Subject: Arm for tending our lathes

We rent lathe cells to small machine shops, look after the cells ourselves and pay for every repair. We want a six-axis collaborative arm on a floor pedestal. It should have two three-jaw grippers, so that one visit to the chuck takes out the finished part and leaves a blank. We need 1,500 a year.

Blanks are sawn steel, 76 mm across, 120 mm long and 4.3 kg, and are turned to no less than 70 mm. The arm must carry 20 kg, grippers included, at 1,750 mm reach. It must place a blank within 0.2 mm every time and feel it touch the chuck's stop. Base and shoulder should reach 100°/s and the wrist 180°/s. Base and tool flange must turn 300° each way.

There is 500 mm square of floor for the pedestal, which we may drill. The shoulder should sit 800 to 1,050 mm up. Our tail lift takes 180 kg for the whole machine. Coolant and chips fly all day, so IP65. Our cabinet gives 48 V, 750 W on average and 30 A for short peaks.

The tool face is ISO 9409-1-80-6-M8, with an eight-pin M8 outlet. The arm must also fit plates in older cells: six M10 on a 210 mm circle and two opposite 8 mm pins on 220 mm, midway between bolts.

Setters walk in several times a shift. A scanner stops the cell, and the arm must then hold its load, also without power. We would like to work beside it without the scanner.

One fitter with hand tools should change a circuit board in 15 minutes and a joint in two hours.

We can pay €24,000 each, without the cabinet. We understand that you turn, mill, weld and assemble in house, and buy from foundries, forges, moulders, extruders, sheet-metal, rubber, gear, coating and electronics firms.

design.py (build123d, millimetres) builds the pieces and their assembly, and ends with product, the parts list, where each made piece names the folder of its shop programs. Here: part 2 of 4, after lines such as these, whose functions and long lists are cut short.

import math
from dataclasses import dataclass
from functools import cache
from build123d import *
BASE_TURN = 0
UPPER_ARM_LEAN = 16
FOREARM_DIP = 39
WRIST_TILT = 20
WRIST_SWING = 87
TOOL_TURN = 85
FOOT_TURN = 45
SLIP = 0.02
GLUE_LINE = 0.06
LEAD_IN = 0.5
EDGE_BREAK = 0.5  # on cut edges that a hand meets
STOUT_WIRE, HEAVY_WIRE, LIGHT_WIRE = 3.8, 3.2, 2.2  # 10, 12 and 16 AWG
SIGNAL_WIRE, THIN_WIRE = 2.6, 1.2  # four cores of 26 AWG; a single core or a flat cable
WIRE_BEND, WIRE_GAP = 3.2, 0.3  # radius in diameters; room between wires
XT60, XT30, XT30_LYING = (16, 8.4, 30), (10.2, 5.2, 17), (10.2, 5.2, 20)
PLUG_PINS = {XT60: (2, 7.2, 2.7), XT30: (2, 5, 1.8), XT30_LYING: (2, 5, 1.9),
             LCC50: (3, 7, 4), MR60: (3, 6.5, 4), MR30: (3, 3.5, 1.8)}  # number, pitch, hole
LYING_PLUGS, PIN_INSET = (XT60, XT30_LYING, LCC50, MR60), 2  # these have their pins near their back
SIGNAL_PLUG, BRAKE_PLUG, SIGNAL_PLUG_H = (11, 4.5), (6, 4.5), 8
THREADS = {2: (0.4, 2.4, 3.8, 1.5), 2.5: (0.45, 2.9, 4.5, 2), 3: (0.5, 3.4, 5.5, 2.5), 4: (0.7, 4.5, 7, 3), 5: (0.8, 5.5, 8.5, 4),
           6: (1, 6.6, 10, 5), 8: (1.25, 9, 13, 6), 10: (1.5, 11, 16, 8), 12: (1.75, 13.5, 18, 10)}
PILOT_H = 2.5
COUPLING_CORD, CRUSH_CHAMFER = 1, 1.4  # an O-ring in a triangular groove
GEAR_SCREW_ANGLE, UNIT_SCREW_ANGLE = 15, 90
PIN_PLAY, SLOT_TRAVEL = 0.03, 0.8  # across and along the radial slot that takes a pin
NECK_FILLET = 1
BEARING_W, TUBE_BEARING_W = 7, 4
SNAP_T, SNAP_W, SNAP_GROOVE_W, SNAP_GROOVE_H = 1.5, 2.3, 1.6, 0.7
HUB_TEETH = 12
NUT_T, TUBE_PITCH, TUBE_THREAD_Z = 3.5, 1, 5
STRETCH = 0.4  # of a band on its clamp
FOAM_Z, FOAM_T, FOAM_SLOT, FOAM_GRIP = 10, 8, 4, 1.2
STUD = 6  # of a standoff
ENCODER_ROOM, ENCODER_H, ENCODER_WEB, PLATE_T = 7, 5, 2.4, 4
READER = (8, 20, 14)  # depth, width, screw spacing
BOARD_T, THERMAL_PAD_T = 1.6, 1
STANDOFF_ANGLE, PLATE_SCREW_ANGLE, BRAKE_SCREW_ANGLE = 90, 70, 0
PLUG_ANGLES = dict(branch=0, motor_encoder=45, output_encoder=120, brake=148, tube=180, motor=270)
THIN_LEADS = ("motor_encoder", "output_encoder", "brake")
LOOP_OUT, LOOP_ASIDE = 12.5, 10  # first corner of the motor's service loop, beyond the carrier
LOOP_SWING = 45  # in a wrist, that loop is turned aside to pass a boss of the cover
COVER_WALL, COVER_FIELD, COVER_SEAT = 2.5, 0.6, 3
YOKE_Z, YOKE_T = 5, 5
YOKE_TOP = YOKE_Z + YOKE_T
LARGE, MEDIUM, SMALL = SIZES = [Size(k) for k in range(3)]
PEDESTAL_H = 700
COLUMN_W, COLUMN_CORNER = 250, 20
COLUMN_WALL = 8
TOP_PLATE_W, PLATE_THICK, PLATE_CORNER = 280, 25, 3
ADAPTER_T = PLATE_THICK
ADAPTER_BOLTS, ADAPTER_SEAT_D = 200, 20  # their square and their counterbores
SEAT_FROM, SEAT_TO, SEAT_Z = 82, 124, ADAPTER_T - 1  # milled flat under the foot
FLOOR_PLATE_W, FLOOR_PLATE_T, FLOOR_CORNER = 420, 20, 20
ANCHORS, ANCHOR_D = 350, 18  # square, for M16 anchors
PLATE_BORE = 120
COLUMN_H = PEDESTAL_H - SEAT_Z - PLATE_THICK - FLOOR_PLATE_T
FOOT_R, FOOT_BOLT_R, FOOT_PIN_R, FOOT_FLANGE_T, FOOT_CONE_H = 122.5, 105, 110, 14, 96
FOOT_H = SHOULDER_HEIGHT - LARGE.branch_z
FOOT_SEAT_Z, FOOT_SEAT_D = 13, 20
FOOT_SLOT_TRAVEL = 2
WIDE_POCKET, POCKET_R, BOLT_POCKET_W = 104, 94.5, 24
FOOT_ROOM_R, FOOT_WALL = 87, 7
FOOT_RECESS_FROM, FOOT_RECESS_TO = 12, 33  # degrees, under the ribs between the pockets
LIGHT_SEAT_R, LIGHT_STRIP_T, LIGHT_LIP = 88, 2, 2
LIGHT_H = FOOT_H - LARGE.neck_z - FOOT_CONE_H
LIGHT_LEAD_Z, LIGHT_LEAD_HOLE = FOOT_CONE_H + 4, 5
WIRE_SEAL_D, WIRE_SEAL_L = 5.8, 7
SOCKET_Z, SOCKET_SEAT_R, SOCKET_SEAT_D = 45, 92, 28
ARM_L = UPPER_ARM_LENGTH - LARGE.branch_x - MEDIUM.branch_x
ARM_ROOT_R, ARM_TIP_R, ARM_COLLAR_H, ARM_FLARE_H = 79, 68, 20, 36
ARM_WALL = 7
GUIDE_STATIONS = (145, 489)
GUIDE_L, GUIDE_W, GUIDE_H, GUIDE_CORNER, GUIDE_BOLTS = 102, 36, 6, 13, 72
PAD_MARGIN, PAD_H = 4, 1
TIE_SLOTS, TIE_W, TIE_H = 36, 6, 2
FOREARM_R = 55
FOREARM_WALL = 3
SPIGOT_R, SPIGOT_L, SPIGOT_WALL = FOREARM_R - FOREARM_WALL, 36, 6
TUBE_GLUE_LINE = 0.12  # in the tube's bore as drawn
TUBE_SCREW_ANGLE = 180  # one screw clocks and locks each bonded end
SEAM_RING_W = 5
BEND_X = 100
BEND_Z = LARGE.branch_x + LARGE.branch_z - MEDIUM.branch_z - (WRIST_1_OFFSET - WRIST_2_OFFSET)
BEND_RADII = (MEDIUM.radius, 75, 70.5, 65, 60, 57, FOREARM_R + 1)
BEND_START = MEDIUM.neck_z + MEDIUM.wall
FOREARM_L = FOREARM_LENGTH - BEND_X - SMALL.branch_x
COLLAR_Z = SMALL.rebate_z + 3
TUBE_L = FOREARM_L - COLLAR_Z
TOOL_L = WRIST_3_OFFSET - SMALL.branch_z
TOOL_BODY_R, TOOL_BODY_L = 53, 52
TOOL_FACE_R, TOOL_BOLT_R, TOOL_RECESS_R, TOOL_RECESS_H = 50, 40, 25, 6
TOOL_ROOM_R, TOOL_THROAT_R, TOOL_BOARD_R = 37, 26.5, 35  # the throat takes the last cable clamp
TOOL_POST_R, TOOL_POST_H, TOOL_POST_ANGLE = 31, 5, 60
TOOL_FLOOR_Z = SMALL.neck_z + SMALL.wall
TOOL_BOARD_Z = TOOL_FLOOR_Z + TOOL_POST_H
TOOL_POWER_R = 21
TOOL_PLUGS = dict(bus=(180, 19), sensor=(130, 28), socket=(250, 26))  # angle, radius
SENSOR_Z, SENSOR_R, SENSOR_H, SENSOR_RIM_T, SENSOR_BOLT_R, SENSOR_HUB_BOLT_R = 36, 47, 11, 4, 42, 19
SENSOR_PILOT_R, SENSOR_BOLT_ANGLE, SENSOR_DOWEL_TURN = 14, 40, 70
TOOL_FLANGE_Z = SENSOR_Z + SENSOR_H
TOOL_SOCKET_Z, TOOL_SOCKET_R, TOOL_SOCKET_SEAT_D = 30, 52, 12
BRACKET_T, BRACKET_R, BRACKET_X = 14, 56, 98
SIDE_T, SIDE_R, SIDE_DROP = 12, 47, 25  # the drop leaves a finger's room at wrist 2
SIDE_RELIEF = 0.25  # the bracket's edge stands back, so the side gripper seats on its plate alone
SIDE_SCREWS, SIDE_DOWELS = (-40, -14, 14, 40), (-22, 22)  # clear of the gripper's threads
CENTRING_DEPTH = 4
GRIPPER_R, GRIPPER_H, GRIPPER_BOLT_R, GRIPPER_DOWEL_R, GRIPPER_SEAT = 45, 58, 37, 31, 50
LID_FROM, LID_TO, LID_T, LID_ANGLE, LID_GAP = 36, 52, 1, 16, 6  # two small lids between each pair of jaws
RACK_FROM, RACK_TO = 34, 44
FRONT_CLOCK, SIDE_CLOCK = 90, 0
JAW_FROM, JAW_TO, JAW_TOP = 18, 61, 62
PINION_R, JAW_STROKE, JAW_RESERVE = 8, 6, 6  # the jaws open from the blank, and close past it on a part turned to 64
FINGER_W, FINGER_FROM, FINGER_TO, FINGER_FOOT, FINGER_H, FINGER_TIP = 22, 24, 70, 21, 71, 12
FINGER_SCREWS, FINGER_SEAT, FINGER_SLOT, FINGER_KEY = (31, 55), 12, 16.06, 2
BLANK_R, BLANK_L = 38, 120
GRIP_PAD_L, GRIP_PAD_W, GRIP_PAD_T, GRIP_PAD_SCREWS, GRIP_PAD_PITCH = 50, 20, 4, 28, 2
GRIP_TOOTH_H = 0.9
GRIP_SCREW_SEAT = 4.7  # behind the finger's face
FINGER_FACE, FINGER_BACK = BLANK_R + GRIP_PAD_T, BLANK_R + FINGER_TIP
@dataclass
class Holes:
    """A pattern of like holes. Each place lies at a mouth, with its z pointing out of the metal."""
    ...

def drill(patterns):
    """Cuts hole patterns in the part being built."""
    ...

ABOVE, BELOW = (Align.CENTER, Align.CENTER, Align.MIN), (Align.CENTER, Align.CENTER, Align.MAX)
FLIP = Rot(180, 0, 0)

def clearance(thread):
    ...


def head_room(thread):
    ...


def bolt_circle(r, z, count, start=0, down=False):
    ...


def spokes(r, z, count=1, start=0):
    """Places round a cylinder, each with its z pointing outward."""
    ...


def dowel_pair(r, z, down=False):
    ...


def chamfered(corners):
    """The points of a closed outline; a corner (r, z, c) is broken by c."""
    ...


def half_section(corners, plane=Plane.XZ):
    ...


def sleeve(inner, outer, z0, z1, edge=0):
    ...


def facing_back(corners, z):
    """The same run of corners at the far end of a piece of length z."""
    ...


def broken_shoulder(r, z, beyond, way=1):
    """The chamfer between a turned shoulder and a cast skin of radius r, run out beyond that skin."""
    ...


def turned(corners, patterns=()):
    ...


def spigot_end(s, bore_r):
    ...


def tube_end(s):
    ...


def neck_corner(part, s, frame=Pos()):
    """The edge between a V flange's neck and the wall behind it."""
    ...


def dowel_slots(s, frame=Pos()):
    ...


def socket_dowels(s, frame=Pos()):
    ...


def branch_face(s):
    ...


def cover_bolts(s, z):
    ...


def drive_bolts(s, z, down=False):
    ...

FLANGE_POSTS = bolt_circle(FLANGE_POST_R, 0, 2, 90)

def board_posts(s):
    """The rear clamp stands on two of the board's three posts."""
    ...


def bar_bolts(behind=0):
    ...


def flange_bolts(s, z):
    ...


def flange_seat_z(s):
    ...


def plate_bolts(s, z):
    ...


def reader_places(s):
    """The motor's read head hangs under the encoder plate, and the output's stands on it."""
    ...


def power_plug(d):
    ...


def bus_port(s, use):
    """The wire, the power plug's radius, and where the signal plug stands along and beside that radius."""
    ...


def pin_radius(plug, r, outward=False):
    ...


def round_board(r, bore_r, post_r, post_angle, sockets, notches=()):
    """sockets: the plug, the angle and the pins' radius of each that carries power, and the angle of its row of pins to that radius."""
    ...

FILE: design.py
@cache
def make_tube_nut(s):
    with BuildPart() as nut:
        extrude(key_socket(s.tube_nut, 0), NUT_T)
        Cylinder(s.nose_r, NUT_T, align=ABOVE, mode=Mode.SUBTRACT)
    return nut.part


def brake_coil_outline(s):
    return sleeve(s.seat_r + 4.5, s.brake_bolt_r - 3.5, s.brake_z + 2, s.disc_z - 2.3)


@cache
def make_brake_body(s):
    """Magnet body, three spacers and the end plate."""
    top = s.brake_z + s.brake_h
    with BuildPart() as body:
        revolve(half_section(sleeve(s.seat_r + 2.5, s.brake_r, s.brake_z, s.disc_z - 2.3)), Axis.Z)
        revolve(half_section(brake_coil_outline(s)), Axis.Z, mode=Mode.SUBTRACT)
        with Locations(*bolt_circle(s.brake_bolt_r, s.brake_z, 3, BRAKE_SCREW_ANGLE)):
            Cylinder(2.8, s.brake_h, align=ABOVE)
        revolve(half_section(sleeve(s.seat_r + 2.5, s.brake_r, top - 2, top)), Axis.Z)
        drill([Holes("screw holes", bolt_circle(s.brake_bolt_r, top, 3, BRAKE_SCREW_ANGLE), clearance(3), s.brake_h, through=True)])
    return body.part


@cache
def make_brake_coil(s):
    return turned(brake_coil_outline(s))


@cache
def make_brake_armature(s):
    return turned(sleeve(s.seat_r + 2.5, s.brake_r, s.disc_z - 2.3, s.disc_z - 0.2),
                  [Holes("guide holes", bolt_circle(s.brake_bolt_r, s.disc_z, 3, BRAKE_SCREW_ANGLE), 5.7, 3, through=True)])


def flatted_bore(s, z):
    with BuildSketch(Plane.XY.offset(z)) as bore:
        Circle(s.seat_r)
        with Locations((0, s.flat_r + SLIP)):
            Rectangle(2 * s.seat_r, s.seat_r, align=(Align.CENTER, Align.MIN), mode=Mode.SUBTRACT)
    return bore.sketch


def hub_spline(s, z, play=0):
    with BuildSketch(Plane.XY.offset(z)) as spline:
        Circle(s.seat_r + 2.2 + play)
        with PolarLocations(s.seat_r + 2.2, HUB_TEETH, 180 / HUB_TEETH):
            Rectangle(2 - 2 * play, s.seat_r / 4 - 2 * play, mode=Mode.SUBTRACT)
    return spline.sketch


@cache
def make_brake_hub(s):
    with BuildPart() as hub:
        extrude(hub_spline(s, s.hub_z), s.motor_ring_z - s.hub_z)
        extrude(flatted_bore(s, s.hub_z), s.motor_ring_z - s.hub_z, mode=Mode.SUBTRACT)
    return hub.part


@cache
def make_brake_disc(s):
    """It floats on the hub's teeth, and finds its own place between armature and end plate."""
    with BuildPart() as disc:
        revolve(half_section(sleeve(s.seat_r, s.brake_bolt_r - 3.5, s.disc_z - 0.1, s.disc_z + 1.9)), Axis.Z)
        extrude(hub_spline(s, s.hub_z, SLIP), s.brake_h, mode=Mode.SUBTRACT)
    return disc.part


@cache
def make_motor_encoder_ring(s):
    with BuildPart() as ring:
        revolve(half_section(sleeve(s.shaft_bore_r, s.encoder_r, s.motor_ring_z, s.motor_ring_z + ENCODER_H, 0.3)), Axis.Z)
        extrude(flatted_bore(s, s.motor_ring_z), ENCODER_H, mode=Mode.SUBTRACT)
        with Locations((0, 0, s.motor_ring_z + ENCODER_WEB)):
            Cylinder(s.seat_r + SNAP_W + 0.5, ENCODER_H, align=ABOVE, mode=Mode.SUBTRACT)
    return ring.part


@cache
def make_output_encoder_ring(s):
    return turned(sleeve(s.tube_seat_r - 0.5, s.encoder_r, s.output_ring_z, s.output_ring_z + ENCODER_H))


@cache
def make_read_head():
    with BuildPart() as head:
        Box(READER[0], READER[1], ENCODER_H, align=ABOVE)
        with Locations(*[(0, side * (READER[2] + 1) / 2, 3) for side in (-1, 1)]):
            Box(READER[0], 6, ENCODER_H, align=ABOVE, mode=Mode.SUBTRACT)
        drill([Holes("screw holes", bolt_circle(READER[2] / 2, 3, 2, 90), clearance(2), 3, through=True)])
    return head.part


@cache
def make_thermal_pad(s):
    with BuildPart() as pad:
        Box(*s.pad, THERMAL_PAD_T, align=ABOVE)
    return pad.part


@cache
def make_connector(length, width, height):
    """A board's socket with its latched plug in it."""
    with BuildPart() as connector:
        Box(width, length, 0.7 * height, align=ABOVE)
        Box(width - 1.2, length - 3, height, align=ABOVE)
        with Locations((width / 2, 0, 0.4 * height)):
            Box(2, 3, 0.5 * height, align=ABOVE)
    return connector.part


@cache
def make_power_connector(length, width, height):
    """A board's socket with its plug in it; two bevels key them."""
    with BuildPart() as connector:
        with BuildSketch() as section:
            Rectangle(width, length)
            chamfer(section.vertices().group_by(Axis.Y)[-1], width / 4)
        extrude(amount=height)
    return connector.part


# Standard parts

def key_socket(across, z):
    with BuildSketch(Plane.XY.offset(z)) as socket:
        RegularPolygon(across / 2, 6, major_radius=False)
    return socket.sketch


def shank(d, length):
    return [(0, -length), (d / 2, -length, min(0.12 * d, 0.6))]


@cache
def make_cap_screw(d, length):
    head_r, key = THREADS[d][2] / 2, THREADS[d][3]
    with BuildPart() as screw:
        revolve(half_section([*shank(d, length), (d / 2, 0), (head_r, 0), (head_r, d, 0.1 * d), (0, d)]), Axis.Z)
        extrude(key_socket(key, d), -0.55 * d, mode=Mode.SUBTRACT)
    return screw.part


@cache
def make_button_screw(d, length):
    with BuildPart() as screw:
        revolve(half_section([*shank(d, length), (d / 2, 0), (0.95 * d, 0), (0.95 * d, 0.1 * d), (0.75 * d, 0.35 * d), (0.4 * d, 0.55 * d), (0, 0.55 * d)]), Axis.Z)
        extrude(key_socket(THREADS[d][3] - 0.5, 0.55 * d), -0.33 * d, mode=Mode.SUBTRACT)
    return screw.part


@cache
def make_countersunk_screw(d, length):
    with BuildPart() as screw:
        revolve(half_section([*shank(d, length), (d / 2, -0.62 * d), (1.12 * d, 0), (0, 0)]), Axis.Z)
        extrude(key_socket(THREADS[d][3] - 0.5, 0), -0.44 * d, mode=Mode.SUBTRACT)
    return screw.part


@cache
def make_dowel(d, length):
    return turned([(0, 0), (d / 2, 0, 0.1 * d), (d / 2, length, 0.1 * d), (0, length)])


@cache
def make_foot_washer():
    return turned(sleeve(5.25, 9, 0, 1.6))


@cache
def make_o_ring(mean_r, cord):
    with BuildPart() as ring:
        Torus(mean_r, cord / 2)
    return ring.part


@cache
def make_standoff(height):
    with BuildPart() as standoff:
        extrude(key_socket(5.5, 0), height)
        Cylinder(1.5, STUD, align=BELOW)
        with Locations((0, 0, height)):
            Hole(1.5, min(height - 0.5, 7))
    return standoff.part


# Pedestal and foot

def square_plate(width, thickness, corner, patterns, on_floor=False):
    with BuildPart() as plate:
        with BuildSketch():
            RectangleRounded(width, width, corner)
        extrude(amount=thickness)
        lower, _, upper = plate.edges().group_by(Axis.Z)
        chamfer(upper if on_floor else upper + lower, EDGE_BREAK)
        Hole(PLATE_BORE / 2)
        drill(patterns)
    return plate.part


def floor_plate_holes():
    return [Holes("anchor holes", bolt_circle(ANCHORS / math.sqrt(2), FLOOR_PLATE_T, 4, 45), ANCHOR_D, FLOOR_PLATE_T, through=True,
                  countersink=ANCHOR_D + 2 * EDGE_BREAK)]


def make_floor_plate():
    return square_plate(FLOOR_PLATE_W, FLOOR_PLATE_T, FLOOR_CORNER, floor_plate_holes(), on_floor=True)


def make_column():
    with BuildPart() as column:
        with BuildSketch():
            RectangleRounded(COLUMN_W, COLUMN_W, COLUMN_CORNER)
            RectangleRounded(COLUMN_W - 2 * COLUMN_WALL, COLUMN_W - 2 * COLUMN_WALL, COLUMN_CORNER - COLUMN_WALL, mode=Mode.SUBTRACT)
        extrude(amount=COLUMN_H)
    return column.part


def top_plate_holes():
    return [Holes("adapter threads", bolt_circle(ADAPTER_BOLTS / math.sqrt(2), PLATE_THICK, 4, 45), 12, PLATE_THICK, "tap", through=True)]


def make_top_plate():
    return square_plate(TOP_PLATE_W, PLATE_THICK, PLATE_CORNER, top_plate_holes())


def adapter_plate_holes():
    return [Holes("screw holes", bolt_circle(ADAPTER_BOLTS / math.sqrt(2), ADAPTER_T, 4, 45), clearance(12), ADAPTER_T, through=True,
                  counterbore=(ADAPTER_SEAT_D, 13), countersink=ADAPTER_SEAT_D + 2 * EDGE_BREAK),
            Holes("foot threads", bolt_circle(FOOT_BOLT_R, ADAPTER_T, 6, FOOT_TURN), 10, ADAPTER_T, "tap", through=True),
            Holes("pin holes", bolt_circle(FOOT_PIN_R, ADAPTER_T, 2, FOOT_TURN + 90), 8, 13, "ream")]


def make_adapter_plate():
    """Without a bore: it closes the foot from below."""
    with BuildPart() as plate:
        with BuildSketch():
            RectangleRounded(TOP_PLATE_W, TOP_PLATE_W, PLATE_CORNER)
        extrude(amount=ADAPTER_T)
        chamfer(plate.edges().filter_by(Plane.XY), EDGE_BREAK)
        revolve(half_section(sleeve(SEAT_FROM, SEAT_TO, SEAT_Z, ADAPTER_T)), Axis.Z, mode=Mode.SUBTRACT)
        drill(adapter_plate_holes())
    return plate.part


def foot_outline():
    shoulder, ceiling = FOOT_H - LARGE.neck_z, FOOT_H - LARGE.end_wall_z
    return [(FOOT_ROOM_R, 0), (FOOT_R, 0, EDGE_BREAK), (FOOT_R, FOOT_FLANGE_T, EDGE_BREAK), (FOOT_R - 2.5, FOOT_FLANGE_T), (LARGE.radius, FOOT_CONE_H, EDGE_BREAK),
            (LIGHT_SEAT_R, FOOT_CONE_H), (LIGHT_SEAT_R, shoulder, LEAD_IN), *facing_back(spigot_end(LARGE, LARGE.throat_r), FOOT_H),
            (LARGE.throat_r, ceiling), (FOOT_ROOM_R - 3, ceiling, 6)]


def wide_pocket(z):
    """Its section at a height; the walls lean back by the draft."""
    lean = (z - FOOT_FLANGE_T) * math.tan(math.radians(1.5))
    with BuildSketch(Plane.XY.offset(z)) as pocket:
        far = Vector(0, 4 * FOOT_R).rotate(Axis.Z, -WIDE_POCKET / 2)
        Polygon((0, -2 * lean), (far.X, far.Y - 2 * lean), (-far.X, far.Y - 2 * lean), align=None)
        Circle(POCKET_R - lean, mode=Mode.SUBTRACT)
        fillet(pocket.vertices().sort_by(Axis.Y)[:2], 5)
    return pocket.sketch


def bolt_pocket(z):
    lean = (z - FOOT_FLANGE_T) * math.tan(math.radians(1.5))
    with BuildSketch(Plane.XY.offset(z)) as pocket:
        with Locations((FOOT_BOLT_R + 20, 0)):
            SlotCenterToCenter(40, BOLT_POCKET_W + 2 * lean)
    return pocket.sketch


@cache
def foot_pockets():
    with BuildPart() as pockets:
        for pocket in (wide_pocket, bolt_pocket):
            for turn in (0, 180):
                loft([pocket(z).rotate(Axis.Z, turn) for z in (FOOT_FLANGE_T, FOOT_CONE_H + 4)], ruled=True)
    return pockets.part


def foot_recesses(floor=0):
    inside, wide = FOOT_ROOM_R - 10, FOOT_R - 2.5 - FOOT_WALL
    section = half_section([(inside, floor), (wide + 0.5, floor), (wide + 0.5, 1), (wide, FOOT_FLANGE_T), (LARGE.radius - FOOT_WALL, FOOT_CONE_H - 10), (inside, FOOT_CONE_H - 5)])
    with BuildPart() as recesses:
        for start in (FOOT_RECESS_FROM, 180 - FOOT_RECESS_TO, 180 + FOOT_RECESS_FROM, -FOOT_RECESS_TO):
            revolve(section.rotate(Axis.Z, start), Axis.Z, FOOT_RECESS_TO - FOOT_RECESS_FROM)
    return recesses.part


def foot_holes():
    return [Holes("bolt holes", bolt_circle(FOOT_BOLT_R, 0, 6, down=True), clearance(10), FOOT_FLANGE_T, through=True),
            Holes("pin hole", bolt_circle(FOOT_PIN_R, 0, 1, 90, down=True), 8 + PIN_PLAY, FOOT_FLANGE_T, "ream", through=True, countersink=8 + 2 * LEAD_IN),
            Holes("pin slot", bolt_circle(FOOT_PIN_R, 0, 1, 270, down=True), 8 + PIN_PLAY, FOOT_FLANGE_T, "slot", through=True, travel=FOOT_SLOT_TRAVEL),
            dowel_slots(LARGE, Pos(0, 0, FOOT_H) * FLIP),
            Holes("socket thread", spokes(SOCKET_SEAT_R, SOCKET_Z, 1, 90), 20, 9, "tap", through=True, fine=1.5),
            Holes("light lead hole", spokes(LIGHT_SEAT_R, LIGHT_LEAD_Z, 1, 90), LIGHT_LEAD_HOLE, LIGHT_SEAT_R - LARGE.throat_r, through=True)]


@cache
def make_foot():
    pockets, recesses = foot_pockets(), foot_recesses()
    with BuildPart() as foot:
        revolve(half_section(foot_outline()), Axis.Z)
        fillet(neck_corner(foot, LARGE, Pos(0, 0, FOOT_H) * FLIP), NECK_FILLET)
        add([pockets, recesses], mode=Mode.SUBTRACT)
        with Locations(*bolt_circle(FOOT_BOLT_R, FOOT_SEAT_Z, 6)):
            Cylinder(FOOT_SEAT_D / 2, 2, align=ABOVE, mode=Mode.SUBTRACT)
        with Locations(*spokes(SOCKET_SEAT_R, SOCKET_Z, 1, 90)):
            Cylinder(SOCKET_SEAT_D / 2, 5, align=ABOVE, mode=Mode.SUBTRACT)
        drill(foot_holes())
    return foot.part


def light_ring_outline():
    """Bonded all round at its foot and at its lip, it shuts the strip in."""
    inside, lip, under = LIGHT_SEAT_R + LIGHT_STRIP_T, LIGHT_SEAT_R + GLUE_LINE, LIGHT_H - LIGHT_LIP
    return [(inside + 0.2, 0), (LARGE.radius, 0), (LARGE.radius - 0.1, LIGHT_H), (lip, LIGHT_H), (lip + 0.04, under), (inside, under)]


def make_light_ring():
    return turned(light_ring_outline())


def make_light_strip():
    return turned(sleeve(LIGHT_SEAT_R + GLUE_LINE, LIGHT_SEAT_R + LIGHT_STRIP_T - 0.25, 0.8, LIGHT_H - LIGHT_LIP - 0.5))


def make_wire_seal():
    with BuildPart() as seal:
        with Locations((0, 0, -1)):
            Cylinder(WIRE_SEAL_D / 2, WIRE_SEAL_L, align=BELOW)
        chamfer(seal.edges().filter_by(GeomType.CIRCLE), LEAD_IN)
        with GridLocations(0, THIN_WIRE + WIRE_GAP, 1, 2):
            Hole(THIN_WIRE / 2)
    return seal.part


def make_base_socket():
    with BuildPart() as socket:
        revolve(half_section([(0, -10), (10, -10), (10, 0), (11.5, 0), (11.5, 22, 1), (9.5, 22), (9.5, 10), (0, 10)]), Axis.Z)
        extrude(key_socket(24, 0), 5)
        with Locations(*bolt_circle(5.5, 10, 8)):
            Cylinder(1, 9, align=ABOVE)
    return socket.part


# Upper arm

ARM_TIP_Z = ARM_L - MEDIUM.rebate_z - 13


def arm_radius(z):
    return ARM_ROOT_R + (ARM_TIP_R - ARM_ROOT_R) * (z - ARM_FLARE_H) / (ARM_TIP_Z - ARM_FLARE_H)


def arm_skin():
    return [(LARGE.radius, LARGE.rebate_z, EDGE_BREAK), (LARGE.radius, ARM_COLLAR_H), (ARM_ROOT_R, ARM_FLARE_H), (ARM_TIP_R, ARM_TIP_Z),
            (MEDIUM.radius, ARM_TIP_Z + 10), (MEDIUM.radius, ARM_L - MEDIUM.rebate_z, EDGE_BREAK)]


def arm_room():
    return [(MEDIUM.throat_r, ARM_L - MEDIUM.end_wall_z), (ARM_TIP_R - ARM_WALL, ARM_L - MEDIUM.end_wall_z, 5),
            (ARM_ROOT_R - ARM_WALL, LARGE.end_wall_z, 5), (LARGE.throat_r, LARGE.end_wall_z)]


def upper_arm_outline():
    return [*tube_end(LARGE), *arm_skin(), *facing_back(tube_end(MEDIUM), ARM_L), *arm_room()]


GUIDE_PLACES = [spokes(round(arm_radius(z - GUIDE_L / 2) + PAD_H, 1), z)[0] for z in GUIDE_STATIONS]


def oblong(margin, z):
    with BuildSketch(Plane.XY.offset(z)) as outline:
        RectangleRounded(GUIDE_L + 2 * margin, GUIDE_W + 2 * margin, GUIDE_CORNER + margin)
    return outline.sketch


@cache
def guide_pad():
    with BuildPart() as pad:
        loft([oblong(PAD_MARGIN + 3, -8), oblong(PAD_MARGIN, 0)], ruled=True)
    return pad.part


def upper_arm_holes():
    return [socket_dowels(LARGE, Rot(0, 0, 180)), socket_dowels(MEDIUM, Pos(0, 0, ARM_L) * Rot(0, 0, 180) * FLIP),
            Holes("guide threads", [pad * p for pad in GUIDE_PLACES for p in bolt_circle(GUIDE_BOLTS / 2, 0, 2)], 4, 11, "tap", through=True)]


@cache
def make_upper_arm():
    pad = guide_pad()
    with BuildPart() as arm:
        revolve(half_section(upper_arm_outline(), Plane.YZ), Axis.Z)
        fillet(neck_corner(arm, LARGE) + neck_corner(arm, MEDIUM, Pos(0, 0, ARM_L) * FLIP), NECK_FILLET)
        with Locations(*GUIDE_PLACES):
            add(pad)
        drill(upper_arm_holes())
    return arm.part


@cache
def make_hose_guide():
    """A cap with two tunnels for the ties of a hose."""
    with BuildPart() as guide:
        loft([oblong(0, 0), oblong(-0.1, GUIDE_H - 2), oblong(-2.1, GUIDE_H)], ruled=True)
        loft([oblong(-2.3, 0), oblong(-3, GUIDE_H - 2.3)], ruled=True, mode=Mode.SUBTRACT)
        with Locations(*bolt_circle(GUIDE_BOLTS / 2, 0, 2)):
            Cone(6.2, 6.6, GUIDE_H - 1, align=ABOVE)
            Cylinder(clearance(4) / 2, GUIDE_H, align=ABOVE, mode=Mode.SUBTRACT)
        with Locations(*bolt_circle(GUIDE_BOLTS / 2, COVER_SEAT, 2)):
            Cone(4.3, 4.5, GUIDE_H - COVER_SEAT, align=ABOVE, mode=Mode.SUBTRACT)
        with Locations(*bolt_circle(TIE_SLOTS / 2, 0, 2)):
            Box(TIE_W, 2 * GUIDE_W, TIE_H, align=ABOVE, mode=Mode.SUBTRACT)
    return guide.part


# Elbow bend and forearm

BEND_END = Location(Plane((BEND_X, 0, BEND_Z), (0, 0, 1), (1, 0, 0)))


@cache
def bend_body(wall=0, end_wall=0):
    """Round sections along a quarter ellipse; with walls, the room inside."""
    last = len(BEND_RADII) - 1
    with BuildPart() as body:
        for k, r in enumerate(BEND_RADII):
            a = math.radians(90 * k / last)
            centre = (BEND_X * (1 - math.cos(a)), 0, BEND_START + (BEND_Z - BEND_START) * math.sin(a))
            with BuildSketch(Plane(centre, (-math.cos(a), 0, math.sin(a)), (math.sin(a), 0, math.cos(a)))):
                Circle(r - (end_wall if k == last else wall))
        loft()
    return body.part


@cache
def bend_room():
    hollow = bend_body(MEDIUM.wall, BEND_RADII[-1] - SPIGOT_R + SPIGOT_WALL)
    with BuildPart() as room:
        add(hollow)
        split(bisect_by=Plane.XY.offset(MEDIUM.end_wall_z))
    return room.part


def bend_flange_outline():
    s = MEDIUM
    return [*spigot_end(s, s.throat_r), (s.radius, s.neck_z, EDGE_BREAK), (s.radius, BEND_START), (s.throat_r, BEND_START)]


def bend_spigot_outline():
    return [(SPIGOT_R - SPIGOT_WALL, 0), (SPIGOT_R - TUBE_GLUE_LINE, 0), (SPIGOT_R - TUBE_GLUE_LINE, SPIGOT_L, 1), (SPIGOT_R - SPIGOT_WALL, SPIGOT_L)]


def spigot_threads(frame):
    return Holes("tube screw thread", [frame * p for p in spokes(SPIGOT_R, SPIGOT_L / 2, 1, TUBE_SCREW_ANGLE)], 3, SPIGOT_WALL, "tap", through=True)


def elbow_bend_holes():
    return [dowel_slots(MEDIUM), spigot_threads(BEND_END)]


@cache
def make_elbow_bend():
    skin, room, spigot = bend_body(), bend_room(), turned(bend_spigot_outline())
    edge = turned([*broken_shoulder(BEND_RADII[-1], 0, 1, -1), (BEND_RADII[-1] + 1, 1)])
    with BuildPart() as bend:
        add(skin)
        add(room, mode=Mode.SUBTRACT)
        revolve(half_section(bend_flange_outline()), Axis.Z)
        Cylinder(MEDIUM.throat_r, MEDIUM.end_wall_z, align=ABOVE, mode=Mode.SUBTRACT)
        fillet(neck_corner(bend, MEDIUM), NECK_FILLET)
        with Locations(BEND_END):
            add(edge, mode=Mode.SUBTRACT)
            add(spigot)
        drill(elbow_bend_holes())
    return bend.part


TUBE_SCREW_PLACES = [p for z in (SPIGOT_L / 2, TUBE_L - SPIGOT_L / 2) for p in spokes(FOREARM_R - 0.1, z, 1, TUBE_SCREW_ANGLE)]


def forearm_tube_holes():
    return [Holes("screw holes", TUBE_SCREW_PLACES, clearance(3), FOREARM_WALL, through=True, countersink=6.8)]


def make_forearm_tube():
    return turned(sleeve(SPIGOT_R, FOREARM_R, 0, TUBE_L), forearm_tube_holes())


def make_seam_ring():
    """Stretched on the tube against the bend's shoulder, it covers the edge of the bond."""
    return turned(sleeve(FOREARM_R - STRETCH, BEND_RADII[-1], 0, SEAM_RING_W))


def forearm_flange_outline():
    end, bore = COLLAR_Z + SPIGOT_L, SPIGOT_R - SPIGOT_WALL
    return [*tube_end(SMALL), (FOREARM_R, SMALL.rebate_z, 1), (FOREARM_R, COLLAR_Z, 0.3), (SPIGOT_R - TUBE_GLUE_LINE, COLLAR_Z), (SPIGOT_R - TUBE_GLUE_LINE, end, 1),
            (bore, end, LEAD_IN), (bore, SMALL.rebate_z, 2), (SMALL.throat_r, SMALL.rebate_z, LEAD_IN)]


def forearm_flange_holes():
    return [socket_dowels(SMALL), spigot_threads(Pos(0, 0, COLLAR_Z))]


def make_forearm_flange():
    return turned(forearm_flange_outline(), forearm_flange_holes())


# Tool end

def tool_body_outline():
    s = SMALL
    return [*spigot_end(s, TOOL_THROAT_R), (TOOL_BODY_R, s.neck_z, LEAD_IN), (TOOL_BODY_R, TOOL_BODY_L, 1.5), (SENSOR_R, TOOL_BODY_L, 1), (SENSOR_R, SENSOR_Z),
            (TOOL_ROOM_R, SENSOR_Z, LEAD_IN), (TOOL_ROOM_R, TOOL_FLOOR_Z), (TOOL_THROAT_R, TOOL_FLOOR_Z, 1)]


TOOL_SOCKET = spokes(TOOL_SOCKET_R, TOOL_SOCKET_Z, 1, TOOL_PLUGS["socket"][0])[0]


def rim_dowels(z):
    return [Rot(0, 0, SENSOR_DOWEL_TURN) * place for place in dowel_pair(SENSOR_BOLT_R, z)]


def tool_body_holes():
    seat = TOOL_BODY_R - TOOL_SOCKET_R
    return [Holes("sensor threads", bolt_circle(SENSOR_BOLT_R, SENSOR_Z, 6, SENSOR_BOLT_ANGLE), 4, 10, "tap"), Holes("sensor dowel holes", rim_dowels(SENSOR_Z), 4, 6, "ream"),
            Holes("board threads", bolt_circle(TOOL_POST_R, TOOL_FLOOR_Z, 3, TOOL_POST_ANGLE), 3, 7, "tap"), dowel_slots(SMALL),
            Holes("socket thread", [TOOL_SOCKET * Pos(0, 0, seat)], 8, TOOL_BODY_R - TOOL_ROOM_R + 1, "tap", through=True, fine=1, counterbore=(TOOL_SOCKET_SEAT_D, seat))]


def make_tool_body():
    return turned(tool_body_outline(), tool_body_holes())


TOOL_SEAL_R, TOOL_SEAL_Z = SENSOR_R - 0.6, TOOL_FLANGE_Z + 2.2


def tool_flange_outline():
    neck, groove, recess = SENSOR_R - 0.2, SENSOR_R - 1.2, TOOL_L - TOOL_RECESS_H
    return [(0, TOOL_FLANGE_Z + 2.5), (SENSOR_PILOT_R, TOOL_FLANGE_Z + 2.5), (SENSOR_PILOT_R, TOOL_FLANGE_Z, LEAD_IN), (neck, TOOL_FLANGE_Z, 0.3),
            (neck, TOOL_SEAL_Z - 1), (groove, TOOL_SEAL_Z - 1), (groove, TOOL_SEAL_Z + 1), (neck, TOOL_SEAL_Z + 1), (neck, TOOL_BODY_L + 0.5),
            (TOOL_FACE_R, TOOL_BODY_L + 0.5, 0.3), (TOOL_FACE_R, TOOL_L, 1), (TOOL_RECESS_R, TOOL_L, LEAD_IN), (TOOL_RECESS_R, recess), (0, recess)]


def tool_flange_holes():
    recess = TOOL_L - TOOL_RECESS_H
    return [Holes("tool threads", bolt_circle(TOOL_BOLT_R, TOOL_L, 6), 8, 13, "tap"),
            Holes("tool dowel hole", bolt_circle(TOOL_BOLT_R, TOOL_L, 1, 90), 8, 9, "ream"),
            Holes("sensor screw holes", bolt_circle(SENSOR_HUB_BOLT_R, recess, 8), clearance(4), recess - TOOL_FLANGE_Z, through=True, counterbore=(head_room(4), 5)),
            Holes("sensor dowel holes", dowel_pair(SENSOR_HUB_BOLT_R, TOOL_FLANGE_Z, down=True), 5, 6, "ream")]


def make_tool_flange():
    return turned(tool_flange_outline(), tool_flange_holes())


def force_sensor_holes():
    """Its rim and its pilot centre it; the dowels only clock it, so they run in radial slots."""
    return [Holes("hub threads", bolt_circle(SENSOR_HUB_BOLT_R, TOOL_FLANGE_Z, 8), 4, SENSOR_H, "tap", through=True),
            Holes("rim holes", bolt_circle(SENSOR_BOLT_R, SENSOR_Z + SENSOR_RIM_T, 6, SENSOR_BOLT_ANGLE), clearance(4), SENSOR_RIM_T, through=True),
            Holes("hub dowel slots", dowel_pair(SENSOR_HUB_BOLT_R, TOOL_FLANGE_Z), 5 + PIN_PLAY, 7, "slot"),
            Holes("rim dowel slots", rim_dowels(SENSOR_Z + SENSOR_RIM_T), 4 + PIN_PLAY, SENSOR_RIM_T, "slot", through=True)]

def make_force_sensor():
    rim, pilot = SENSOR_Z + SENSOR_RIM_T, SENSOR_PILOT_R - SLIP
    with BuildPart() as sensor:
        revolve(half_section([(0, SENSOR_Z), (SENSOR_R - SLIP, SENSOR_Z, LEAD_IN), (SENSOR_R - SLIP, rim), (37, rim), (37, TOOL_FLANGE_Z - 2), (25, TOOL_FLANGE_Z - 2),
                              (25, TOOL_FLANGE_Z), (pilot, TOOL_FLANGE_Z), (pilot, TOOL_FLANGE_Z + 2, LEAD_IN), (0, TOOL_FLANGE_Z + 2)]), Axis.Z)
        with BuildSketch(Plane.XY.offset(SENSOR_Z)):
            with PolarLocations(30, 6, SENSOR_BOLT_ANGLE):
                SlotOverall(24, 5, rotation=90)
        extrude(amount=SENSOR_H, mode=Mode.SUBTRACT)
        drill(force_sensor_holes())
    return sensor.part


TOOL_BOARD_SIZES = (TOOL_BOARD_R, SMALL.tube_r, TOOL_POST_R, TOOL_POST_ANGLE, {"tube": (XT30_LYING, 0, pin_radius(XT30_LYING, TOOL_POWER_R), 90)})


def make_tool_board():
    return round_board(*TOOL_BOARD_SIZES)


def make_tool_socket():
    """M8, eight pins, to IEC 61076-2-104."""
    with BuildPart() as socket:
        Cylinder(4, TOOL_SOCKET_R - TOOL_ROOM_R, align=BELOW)
        extrude(key_socket(10, 0), 3)
        Cylinder(4, 9, align=ABOVE)
    return socket.part


def make_tool_plug():
    return turned([(4, 3), (6, 3), (6, 10), (7, 10), (7, 22, 2), (0, 22), (0, 9.5), (4, 9.5)])


# Hand

def gripper_mount(z, clock):
    return [Holes("gripper threads", bolt_circle(GRIPPER_BOLT_R, z, 3, clock + 60), 6, z, "tap", through=True),
            Holes("gripper dowel holes", bolt_circle(GRIPPER_DOWEL_R, z, 3, clock)[1:], 5, 6, "ream")]


def bracket_plate_holes():
    edge = BRACKET_X - SIDE_T / 2
    return [Holes("flange screw holes", bolt_circle(TOOL_BOLT_R, BRACKET_T, 6), clearance(8), BRACKET_T, through=True, counterbore=(head_room(8), 8.5)),
            Holes("side screw holes", [Pos(edge, y, BRACKET_T) for y in SIDE_SCREWS], clearance(5), BRACKET_T, through=True, counterbore=(head_room(5), 6)),
            *gripper_mount(BRACKET_T, FRONT_CLOCK),
            Holes("flange dowel hole", bolt_circle(TOOL_BOLT_R, 0, 1, 90, down=True), 8.03, 8.5, "ream"),
            Holes("side dowel holes", [Pos(edge, y, 0) * FLIP for y in SIDE_DOWELS], 5.03, 6, "ream")]


def bracket_outline():
    with BuildSketch() as outline:
        with BuildLine():
            end = BRACKET_X - SIDE_RELIEF
            lean = math.atan2(SIDE_R, end) + math.acos(BRACKET_R / math.hypot(end, SIDE_R))
            x, y = BRACKET_R * math.cos(lean), BRACKET_R * math.sin(lean)
            Polyline((x, -y), (end, -SIDE_R), (end, SIDE_R), (x, y))
            ThreePointArc((x, y), (-BRACKET_R, 0), (x, -y))
        make_face()
    return outline.sketch


def make_bracket_plate():
    with BuildPart() as plate:
        extrude(bracket_outline(), BRACKET_T)
        Cylinder(TOOL_RECESS_R, CENTRING_DEPTH, align=ABOVE, mode=Mode.SUBTRACT)
        drill(bracket_plate_holes())
    return plate.part


def side_outline():
    with BuildSketch() as outline:
        Circle(SIDE_R)
        Rectangle(SIDE_DROP, 2 * SIDE_R, align=(Align.MIN, Align.CENTER))
        with Locations((SIDE_DROP, 0)):  # flat under the bracket
            Rectangle(2 * SIDE_R, 3 * SIDE_R, align=(Align.MIN, Align.CENTER), mode=Mode.SUBTRACT)
    return outline.sketch


def side_plate_holes():
    edge = lambda ys: [Pos(SIDE_DROP, y, SIDE_T / 2) * Rot(0, 90, 0) for y in ys]
    return [*gripper_mount(SIDE_T, SIDE_CLOCK), Holes("edge threads", edge(SIDE_SCREWS), 5, 14, "tap"), Holes("edge dowel holes", edge(SIDE_DOWELS), 5, 6, "ream")]


def make_side_plate():
    with BuildPart() as plate:
        extrude(side_outline(), SIDE_T)
        drill(side_plate_holes())
    return plate.part


def centring_ring_outline():
    return sleeve(TOOL_RECESS_R - 5, TOOL_RECESS_R - SLIP, 0, TOOL_RECESS_H + CENTRING_DEPTH - 0.2, LEAD_IN)


def make_centring_ring():
    return turned(centring_ring_outline())


def jaw_blocks(play=0, inward=0, outward=0):
    """A base jaw's rack, T foot and neck, each as a corner and a size."""
    blocks = [(-8, 28, PINION_R + 0.2, 12, RACK_FROM, RACK_TO), (JAW_FROM, JAW_TO, -12, 12, RACK_TO, 50), (JAW_FROM, JAW_TO, -8, 8, 50, JAW_TOP)]
    return [((x0 - play - inward, y0 - play, z0 - play), (x1 - x0 + 2 * play + inward + outward, y1 - y0 + 2 * play, z1 - z0 + 2 * play))
            for x0, x1, y0, y1, z0, z1 in blocks]


@cache
def make_gripper_body():
    r, h = GRIPPER_R, GRIPPER_H
    with BuildPart() as body:
        revolve(half_section([(0, 0), (r, 0, 1), (r, 28), (r - 1, 29), (r, 30), (r, h, 2), (0, h)]), Axis.Z)
        with Locations((0, 0, 20)):
            Cylinder(PINION_R + 0.05, RACK_FROM - 20, align=ABOVE, mode=Mode.SUBTRACT)
        with Locations((0, 0, RACK_FROM - 1)):
            Cylinder(PINION_R + 1, RACK_TO - RACK_FROM + 1.05, align=ABOVE, mode=Mode.SUBTRACT)
        for start in (between + side for between in (60, 180, 300) for side in (LID_GAP / 2, -LID_GAP / 2 - LID_ANGLE)):
            revolve(half_section(sleeve(r - 1, r + LID_T, LID_FROM, LID_TO, 0.3)).rotate(Axis.Z, start), Axis.Z, LID_ANGLE)
        for corner, size in jaw_blocks(0.05, JAW_RESERVE, JAW_STROKE):
            with PolarLocations(0, 3), Locations(corner):
                Box(*size, align=Align.MIN, mode=Mode.SUBTRACT)
        with Locations(*bolt_circle(r, 30, 6, 30)):
            Box(6, 4, h, align=ABOVE, mode=Mode.SUBTRACT)
        drill([Holes("screw holes", bolt_circle(GRIPPER_BOLT_R, h, 3, 60), clearance(6), h, through=True, counterbore=(head_room(6), h - GRIPPER_SEAT)),
               Holes("dowel holes", bolt_circle(GRIPPER_DOWEL_R, 0, 3, down=True)[1:], 5.03, 6)])
    return body.part


@cache
def make_gripper_pinion():
    return turned([(0, 20.05), (PINION_R, 20.05), (PINION_R, RACK_TO), (0, RACK_TO)])


def gripper_jaw_holes():
    return [Holes("finger threads", [Pos(x, 0, JAW_TOP) for x in FINGER_SCREWS], 5, 10, "tap")]


@cache
def make_gripper_jaw():
    with BuildPart() as jaw:
        for corner, size in jaw_blocks():
            with Locations(corner):
                Box(*size, align=Align.MIN)
        drill(gripper_jaw_holes())
    return jaw.part


GRIP_PAD_PLACE = spokes(-FINGER_FACE, FINGER_H - GRIP_PAD_L / 2, 1, 180)[0]


def pad_bolts(behind):
    return [GRIP_PAD_PLACE * place for place in bolt_circle(GRIP_PAD_SCREWS / 2, -behind, 2, down=True)]


def finger_holes():
    post = FINGER_BACK - FINGER_FACE
    return [Holes("screw holes", [Pos(x, 0, FINGER_FOOT) for x in FINGER_SCREWS], clearance(5), FINGER_FOOT, through=True,
                  counterbore=(head_room(5), FINGER_FOOT - FINGER_SEAT)),
            Holes("pad screw holes", pad_bolts(post), clearance(3), post, through=True, counterbore=(head_room(3), post - GRIP_SCREW_SEAT))]


def finger_outline():
    with BuildSketch() as outline:
        with BuildLine():
            Polyline(*chamfered([(FINGER_FROM, -FINGER_KEY), (FINGER_TO, -FINGER_KEY), (FINGER_TO, FINGER_FOOT, 2), (FINGER_BACK, FINGER_FOOT), (FINGER_BACK, FINGER_H, 4),
                                 (FINGER_FACE, FINGER_H), (FINGER_FACE, FINGER_FOOT), (FINGER_FROM, FINGER_FOOT)]), close=True)
        make_face()
    return outline.sketch


@cache
def make_finger():
    with BuildPart() as finger:
        extrude(Plane.XZ * finger_outline(), FINGER_W / 2, both=True)
        Box(3 * FINGER_TO, FINGER_SLOT, FINGER_KEY, align=BELOW, mode=Mode.SUBTRACT)
        drill(finger_holes())
    return finger.part


def grip_pad_holes():
    return [Holes("threads", bolt_circle(GRIP_PAD_SCREWS / 2, 0, 2, down=True), 3, GRIP_PAD_T, "tap", through=True)]


@cache
def make_grip_pad():
    """Its pointed teeth run across: a blank slides along them to the middle, and they bite against its sliding out."""
    with BuildPart() as pad:
        Box(GRIP_PAD_L, GRIP_PAD_W, GRIP_PAD_T, align=ABOVE)
        chamfer(pad.edges().filter_by(Axis.Y).group_by(Axis.Z)[-1], GRIP_TOOTH_H)
        with Locations((0, 0, GRIP_PAD_T)), GridLocations(GRIP_PAD_PITCH, 0, GRIP_PAD_L // GRIP_PAD_PITCH - 1, 1):
            Box(GRIP_TOOTH_H * math.sqrt(2), GRIP_PAD_W, GRIP_TOOTH_H * math.sqrt(2), rotation=(0, 45, 0), mode=Mode.SUBTRACT)
        drill(grip_pad_holes())
    return pad.part


@cache
def make_blank():
    return turned([(0, 0), (BLANK_R, 0, 1.5), (BLANK_R, BLANK_L, 1.5), (0, BLANK_L)])


# Frames of the links, from the floor out

def turn(angle):
    return Rot(0, 0, angle)


ADAPTER = Pos(0, 0, PEDESTAL_H - SEAT_Z)
FOOT = Pos(0, 0, PEDESTAL_H) * turn(FOOT_TURN)
BASE = Pos(0, 0, PEDESTAL_H + FOOT_H) * turn(180 + BASE_TURN)
SHOULDER = BASE * branch_face(LARGE) * turn(UPPER_ARM_LEAN)
ARM = SHOULDER * branch_face(LARGE)
ARM_TIP = ARM * Pos(0, 0, ARM_L) * FLIP
ELBOW = ARM_TIP * branch_face(MEDIUM).inverse()
BEND = ELBOW * FLIP * turn(90 + UPPER_ARM_LEAN - FOREARM_DIP)
FOREARM = BEND * BEND_END
FOREARM_TIP = FOREARM * Pos(0, 0, FOREARM_L) * FLIP
WRIST_1 = FOREARM_TIP * branch_face(SMALL).inverse()
WRIST_2 = WRIST_1 * turn(FOREARM_DIP + WRIST_TILT - 90) * branch_face(SMALL).inverse()
WRIST_3 = WRIST_2 * turn(WRIST_SWING) * branch_face(SMALL).inverse()
TOOL = WRIST_3 * FLIP * turn(TOOL_TURN)
HAND = TOOL * Pos(0, 0, TOOL_L)
SIDE = HAND * Location(Plane((BRACKET_X - SIDE_T, 0, -SIDE_DROP), (0, 0, 1), (1, 0, 0)))
GRIPPERS = dict(front=HAND * Pos(0, 0, BRACKET_T) * turn(FRONT_CLOCK), side=SIDE * Pos(0, 0, SIDE_T) * turn(SIDE_CLOCK))
JAWS = [gripper * turn(120 * k) for gripper in GRIPPERS.values() for k in range(3)]
GRIP_PADS = [jaw * Pos(0, 0, JAW_TOP) * GRIP_PAD_PLACE for jaw in JAWS]
TOOL_CONNECTORS = [TOOL * turn(angle) * Pos(r, 0, TOOL_BOARD_Z + BOARD_T) for angle, r in TOOL_PLUGS.values()]
GUIDES = [ARM * turn(180) * place for place in GUIDE_PLACES]
BASE_SOCKET = FOOT * spokes(SOCKET_SEAT_R, SOCKET_Z, 1, 90)[0]
LIGHT_LEAD = FOOT * spokes(LIGHT_SEAT_R, LIGHT_LEAD_Z, 1, 90)[0]
CONNECTORS = ("bus connector", "tube connector", "signal connector", "brake connector", "motor connector")


def point(frame, x=0, y=0, z=0):
    return list((frame * Pos(x, y, z)).position)


def way(frame, x=0, y=0, z=1):
    return list(((frame * Pos(x, y, z)).position - frame.position).normalized())


def lying(plug, r, z):
    return Pos(r - plug[2] / 2, 0, z + plug[1] / 2) * Rot(0, 90, 0)


def power_place(s, use):
    d, r, _ = bus_port(s, use)
    return turn(PLUG_ANGLES[use]) * (lying(XT60, r, s.board_top) if d == HEAVY_WIRE else Pos(r, 0, s.board_top))


def motor_place(s):
    """On top of the board, in reach through the cover. A plug that lies is pulled along the rim."""
    plug, pins = s.motor_plug, turn(PLUG_ANGLES["motor"]) * Pos(s.motor_plug_r, 0, s.board_top)
    return pins * turn(90) * lying(plug, plug[2] / 2 - PIN_INSET, 0) if plug in LYING_PLUGS else pins


@cache
def joint_layout(s):
    """For each piece of a joint: whether it goes with the case, the rotor or the output, and its places there."""
    here, readers = [Pos()], reader_places(s)
    front, rear, plate = [Pos(0, 0, s.flange_t - BEARING_W)], [Pos(0, 0, s.shield_z)], [Pos(0, 0, s.plate_z)]
    on_board = lambda use, r, aside=0: turn(PLUG_ANGLES[use]) * Pos(r, aside, s.board_top)
    return {
        **{role: ("case", here) for role in ("housing", "slide ring", "motor carrier", "stator", "stator winding", "lip seal", "flexspline", "output bearing outer",
                                             "bearing shield", "brake body", "brake coil", "brake armature", "output seal", "encoder plate")},
        **{role: ("rotor", here) for role in ("rotor shaft", "rotor", "wave generator", "brake hub", "brake disc", "motor encoder ring")},
        **{role: ("output", here) for role in ("output flange", "circular spline", "output bearing inner", "crossed rollers", "wave spring", "cable tube",
                                               "tube liner", "output encoder ring")},
        "front bearing inner": ("rotor", front), "front bearing outer": ("output", front),
        "rear bearing inner": ("rotor", rear), "rear bearing outer": ("case", rear),
        "tube bearing inner": ("output", plate), "tube bearing outer": ("case", plate),
        "snap ring": ("rotor", [Pos(0, 0, z) * turn(97.5) for z in s.snap_zs]),
        "tube nut": ("output", [Pos(0, 0, PILOT_H + 0.5 - NUT_T)]),
        "flange o-ring": ("output", [Pos(0, 0, s.flange_t + 0.4 * s.cord)]),
        "carrier o-ring": ("case", [Pos(0, 0, s.carrier_z - 0.4 * s.cord)]),
        "flange screw": ("output", flange_bolts(s, flange_seat_z(s))),
        "drive screw": ("case", drive_bolts(s, s.rib_z + s.rib_t)),
        "unit screw": ("case", bolt_circle(s.outer_bolt_r, s.rib_z, 2, UNIT_SCREW_ANGLE)),
        "brake screw": ("case", bolt_circle(s.brake_bolt_r, s.brake_z + s.brake_h, 3, BRAKE_SCREW_ANGLE)),
        "plate screw": ("case", plate_bolts(s, s.plate_top)),
        "read head": ("case", readers),
        "read head screw": ("case", [reader * place for reader in readers for place in bolt_circle(READER[2] / 2, 3, 2, 90)]),
        "board standoff": ("case", bolt_circle(s.post_r, s.plate_top, 3, STANDOFF_ANGLE)),
        "thermal pad": ("case", bolt_circle(s.bridge_r, s.pad_z, 1, PLUG_ANGLES["motor"])),
        "drive board": ("case", [Pos(0, 0, s.board_z)]),
        "board screw": ("case", bolt_circle(s.post_r, s.board_top, 3, STANDOFF_ANGLE)[1:2]),
        "bus connector": ("case", [power_place(s, "branch")]),
        "tube connector": ("case", [power_place(s, "tube")]),
        "signal connector": ("case", [*[on_board(use, *bus_port(s, use)[2]) for use in ("branch", "tube")], *[on_board(use, s.plug_r) for use in THIN_LEADS[:2]]]),
        "brake connector": ("case", [on_board("brake", s.plug_r)]),
        "motor connector": ("case", [motor_place(s)]),
        "cover gasket": ("case", [Pos(0, 0, s.end_z)]),
        "cover": ("case", [Pos(0, 0, s.end_z)]),
        "cover screw": ("case", cover_bolts(s, s.end_z + COVER_SEAT)),
    }


@cache
def coupling_layout(s, guided):
    """guided: a fixed coupling, where no joint's clamp holds the wires."""
    return {"clamp half": ("case", [Pos(), turn(180)]),
            "clamp screw": ("case", [half * Pos(s.clamp_bolt_r, s.clamp_seat, 0) * Rot(-90, 0, 0) for half in (Pos(), turn(180))]),
            "dowel": ("case", dowel_pair(s.ring_bolt_r, PILOT_H + 0.5 - s.dowel)),
            "coupling o-ring": ("case", [Pos(0, 0, 0.4 * COUPLING_CORD)]),
            "band": ("case", [Pos()]),
            **({"cable guide": ("case", [Pos(0, 0, -FOAM_Z)])} if guided else {})}


GROMMETS = {HEAVY_WIRE: "arm grommet", LIGHT_WIRE: "wrist grommet"}


def cable_clamp_layout(s, end):
    posts = board_posts(s) if end == "rear" else FLANGE_POSTS
    return {**{role: ("case", [Pos()]) for role in (f"{end} yoke", GROMMETS[s.tube_wire], "yoke bar")},
            "bar screw": ("case", bar_bolts(YOKE_T)),
            "yoke standoff": ("case", posts),
            "yoke screw": ("case", [post * Pos(0, 0, YOKE_TOP) for post in posts])}


SAME_IN_ALL_SIZES = ("read head", "read head screw", "board standoff", "board screw", "signal connector", "brake connector",
                     "front yoke", "yoke bar", "bar screw", "yoke standoff", "yoke screw", *GROMMETS.values())


class Station:
    """A joint, a coupling or a cable clamp on the arm: its size, the frame and the body of each side, and its pieces."""

    def __init__(self, name, size, layout, frames, bodies):
        self.name, self.size, self.layout, self.frames, self.bodies = name, size, layout, frames, bodies

    def piece(self, role):
        return role.capitalize() if role in SAME_IN_ALL_SIZES else f"{self.size.name} {role}"

    def places(self, role):
        side, places = self.layout[role]
        return [self.frames[side] * place for place in places]

    def copies(self, *roles):
        names = []
        for role in roles:
            alike = [other for other in STATIONS if role in other.layout and other.piece(role) == self.piece(role)]
            count = len(self.layout[role][1])
            names += [f"{self.piece(role)}-{alike.index(self) * count + k + 1}" for k in range(count)]
        return names


def joint(name, s, case, case_body, output, output_body):
    return Station(name, s, joint_layout(s), dict(case=case, rotor=case, output=output), dict(case=case_body, rotor=f"{name} rotor", output=output_body))


def coupling(name, s, frame, body, guided=True):
    return Station(name, s, coupling_layout(s, guided), dict(case=frame), dict(case=body))


def cable_clamp(j, end):
    side, place = ("case", Pos(0, 0, j.size.board_top)) if end == "rear" else ("output", Pos(0, 0, PILOT_H + 0.5) * FLIP)
    return Station(f"{j.name} {end} clamp", j.size, cable_clamp_layout(j.size, end), dict(case=j.frames[side] * place), dict(case=j.bodies[side]))


LINKS = ["stand", "shoulder link", "upper arm", "forearm", "wrist 1 link", "wrist 2 link", "tool end"]
JOINTS = [joint("base", LARGE, BASE, "shoulder link", FOOT * Pos(0, 0, FOOT_H), "stand"),
          joint("shoulder", LARGE, SHOULDER, "upper arm", BASE * branch_face(LARGE), "shoulder link"),
          joint("elbow", MEDIUM, ELBOW, "upper arm", BEND * FLIP, "forearm"),
          joint("wrist 1", SMALL, WRIST_1, "forearm", WRIST_2 * branch_face(SMALL), "wrist 1 link"),
          joint("wrist 2", SMALL, WRIST_2, "wrist 1 link", WRIST_3 * branch_face(SMALL), "wrist 2 link"),
          joint("wrist 3", SMALL, WRIST_3, "wrist 2 link", TOOL * FLIP, "tool end")]
COUPLINGS = [*[coupling(j.name, j.size, j.frames["output"], j.bodies["output"], guided=False) for j in JOINTS],
             coupling("arm root", LARGE, ARM, "upper arm"), coupling("arm tip", MEDIUM, ARM_TIP, "upper arm"), coupling("forearm tip", SMALL, FOREARM_TIP, "forearm")]
CABLE_CLAMPS = {(j, end): cable_clamp(j, end) for j in JOINTS for end in ("rear", "front")}
STATIONS = [*JOINTS, *COUPLINGS, *CABLE_CLAMPS.values()]


def places(role, size=None):
    return [place for station in STATIONS if role in station.layout and size in (None, station.size) for place in station.places(role)]


# Wiring. A run is a list of (body, frame, place, heading): wires lie side by side along the frame's y.

def run(body, frame, corners, bend):
    """Along straight legs through (x, z) or (x, y, z) in the frame, with each corner rounded."""
    corners = [Vector(c) if len(c) == 3 else Vector(c[0], 0, c[1]) for c in corners]
    legs = [(b - a).normalized() for a, b in zip(corners, corners[1:])]
    stops = [(corners[0], legs[0])]
    for corner, into, out in zip(corners[1:], legs, legs[1:]):
        half = math.radians(into.get_angle(out)) / 2
        stops += [(corner - into * bend * math.tan(half), into), (corner + (out - into).normalized() * bend * (1 / math.cos(half) - 1), into + out),
                  (corner + out * bend * math.tan(half), out)]
    stops.append((corners[-1], legs[-1]))
    return [(body, frame, at, heading) for k, (at, heading) in enumerate(stops) if k == 0 or (at - stops[k - 1][0]).length > 0.2]


def backward(stops):
    return [(body, frame, at, -heading) for body, frame, at, heading in reversed(stops)]


def wires(stops, d, colours, pitch=0):
    cables = []
    for k, colour in enumerate(colours):
        through, side, across = [], (k - (len(colours) - 1) / 2) * (pitch or d + WIRE_GAP), None
        for body, frame, at, heading in stops:
            if across is not None and across.dot(frame.y_axis.direction) < 0:
                side = -side
            across = frame.y_axis.direction
            through.append([body, point(frame, at.X, at.Y + side, at.Z), way(frame, *heading)])
        cables.append({"d": d, "finish": f"{colour} plastic", "through": through})
    return cables


def in_joint(j, use, d, corners):
    return run(j.bodies["case"], j.frames["case"] * turn(PLUG_ANGLES[use]), corners, WIRE_BEND * d)


def from_port(j, use, signal, corners):
    """Out of a bus plug on the drive board, in an arch over the board, and on through the corners."""
    top, (d, power_r, signal_at) = j.size.board_top, bus_port(j.size, use)
    lies, bend, lean = power_plug(d) in LYING_PLUGS, WIRE_BEND * d, math.radians(65)
    mouth, low = power_r + math.copysign(XT60[2] / 2, corners[0][0] - power_r), top + XT60[1] / 2
    level, knee = top + (YOKE_TOP if lies else XT30[2]) + bend, mouth - bend * math.tan(lean / 2)
    if signal:
        start = [(*signal_at, top + SIGNAL_PLUG_H), (*signal_at, level), *[(mouth, level)] * lies]
    elif not lies:
        start = [(power_r, top + XT30[2]), (power_r, level)]
    elif use == "tube":
        start = [(mouth, low), (knee, low), (knee - (level - low) / math.tan(lean), level)]
    else:
        start = [(mouth, low)]
    return in_joint(j, use, SIGNAL_WIRE if signal else d, [*start, (corners[0][0], start[-1][-1]), *corners])


def down_the_tube(j, signal, waves=5):
    """Between its two clamps the bus lies in waves, with 3 mm of slack or more; a full turn of the joint takes up 1.1."""
    s, case, output, down = j.size, j.frames["case"] * turn(PLUG_ANGLES["tube"]), j.frames["output"], Vector(0, 0, -1)
    across = (case.inverse() * output).x_axis.direction
    twist = (math.degrees(math.atan2(across.Y, across.X)) + 90) % 180 - 90
    rear, front = s.board_top + YOKE_Z, PILOT_H + 0.5 - YOKE_Z
    slack = [(j.bodies["case" if k < waves / 2 else "output"], case * turn(twist * k / waves),
              Vector((-1) ** k * s.tube_bore_r / 2, 0, rear + (front - rear) * k / waves), down) for k in range(1, waves)]
    return from_port(j, "tube", signal, [(0, rear)]) + slack + run(j.bodies["output"], output, [(0, front), (0, front - YOKE_T)], 0)


def out_of_the_branch(j, signal):
    s = j.size
    return from_port(j, "branch", signal, [(s.side_r, s.branch_z), (s.branch_x - FOAM_Z, s.branch_z)])


def bundle(stops, d, colours):
    """Three wires in a triangle, which follows a run in space without twisting."""
    cables = []
    for k, colour in enumerate(colours):
        through, offset, before = [], Vector(-(d + WIRE_GAP) / math.sqrt(3), 0, 0).rotate(Axis.Z, 120 * k), Vector(0, 0, 1)
        for body, frame, at, heading in stops:
            after = heading.normalized()
            offset, before = offset - (before + after) * (offset.dot(after) / (1 + before.dot(after))), after
            through.append([body, point(frame, *(at + offset)), way(frame, *heading)])
        cables.append({"d": d, "finish": f"{colour} plastic", "through": through})
    return cables


def motor_leads(j, colours=("yellow", "green", "blue")):
    """From the end turns out through the notches, and in a service loop round the board's rim to the plug on top."""
    s = j.size
    d, plug, r, start = s.motor_wire, s.motor_plug, s.motor_plug_r, s.stator_z + s.stator_h
    if plug not in LYING_PLUGS:
        bend, mouth = WIRE_BEND * d, s.board_top + plug[2]
        out, aside, _ = Vector(r, 0) + Vector(2 * bend, 0).rotate(Axis.Z, LOOP_SWING)
        loop = [(s.lead_r, start + bend), (out, start + bend), (out, aside, s.board_top), (out, aside, mouth + bend), (r, mouth + bend), (r, mouth)]
        return wires(in_joint(j, "motor", d, [(s.lead_r, start), *loop]), d, colours, PLUG_PINS[plug][1])
    bend, mouth, level = WIRE_BEND * d + (d + WIRE_GAP) / math.sqrt(3), plug[2] - PIN_INSET, s.board_top + plug[1] / 2
    low, far = level - 2 * bend, mouth + bend + 2 * d
    loop = [(s.lead_r, start + 0.6 * bend), (s.carrier_r + LOOP_OUT, LOOP_ASIDE, low), (r, far, low), (r, far, level), (r, mouth, level)]
    return bundle(run(j.bodies["case"], j.frames["case"] * turn(PLUG_ANGLES["motor"]), [(s.lead_r, start), *loop], bend), d, colours)


def joint_leads(j):
    """They are folded into the notches while the drive passes the housing's rib, and plugged in once the board is on."""
    s = j.size
    plug, loop, reader_r = s.board_top + SIGNAL_PLUG_H, s.board_top + SIGNAL_PLUG_H + WIRE_BEND * THIN_WIRE, s.reader_r + READER[0] / 2
    thin = lambda use, r, z: in_joint(j, use, THIN_WIRE, [(s.plug_r, plug), (s.plug_r, loop), (s.thin_r, loop), (s.thin_r, z), (r, z)])
    return [*motor_leads(j),
            *wires(thin("brake", s.brake_r, s.brake_z + 5), THIN_WIRE, ("red", "black")),
            *wires(thin("motor_encoder", reader_r, s.plate_z - ENCODER_H / 2), THIN_WIRE, ("grey",)),
            *wires(thin("output_encoder", reader_r, s.plate_top + ENCODER_H / 2), THIN_WIRE, ("grey",))]
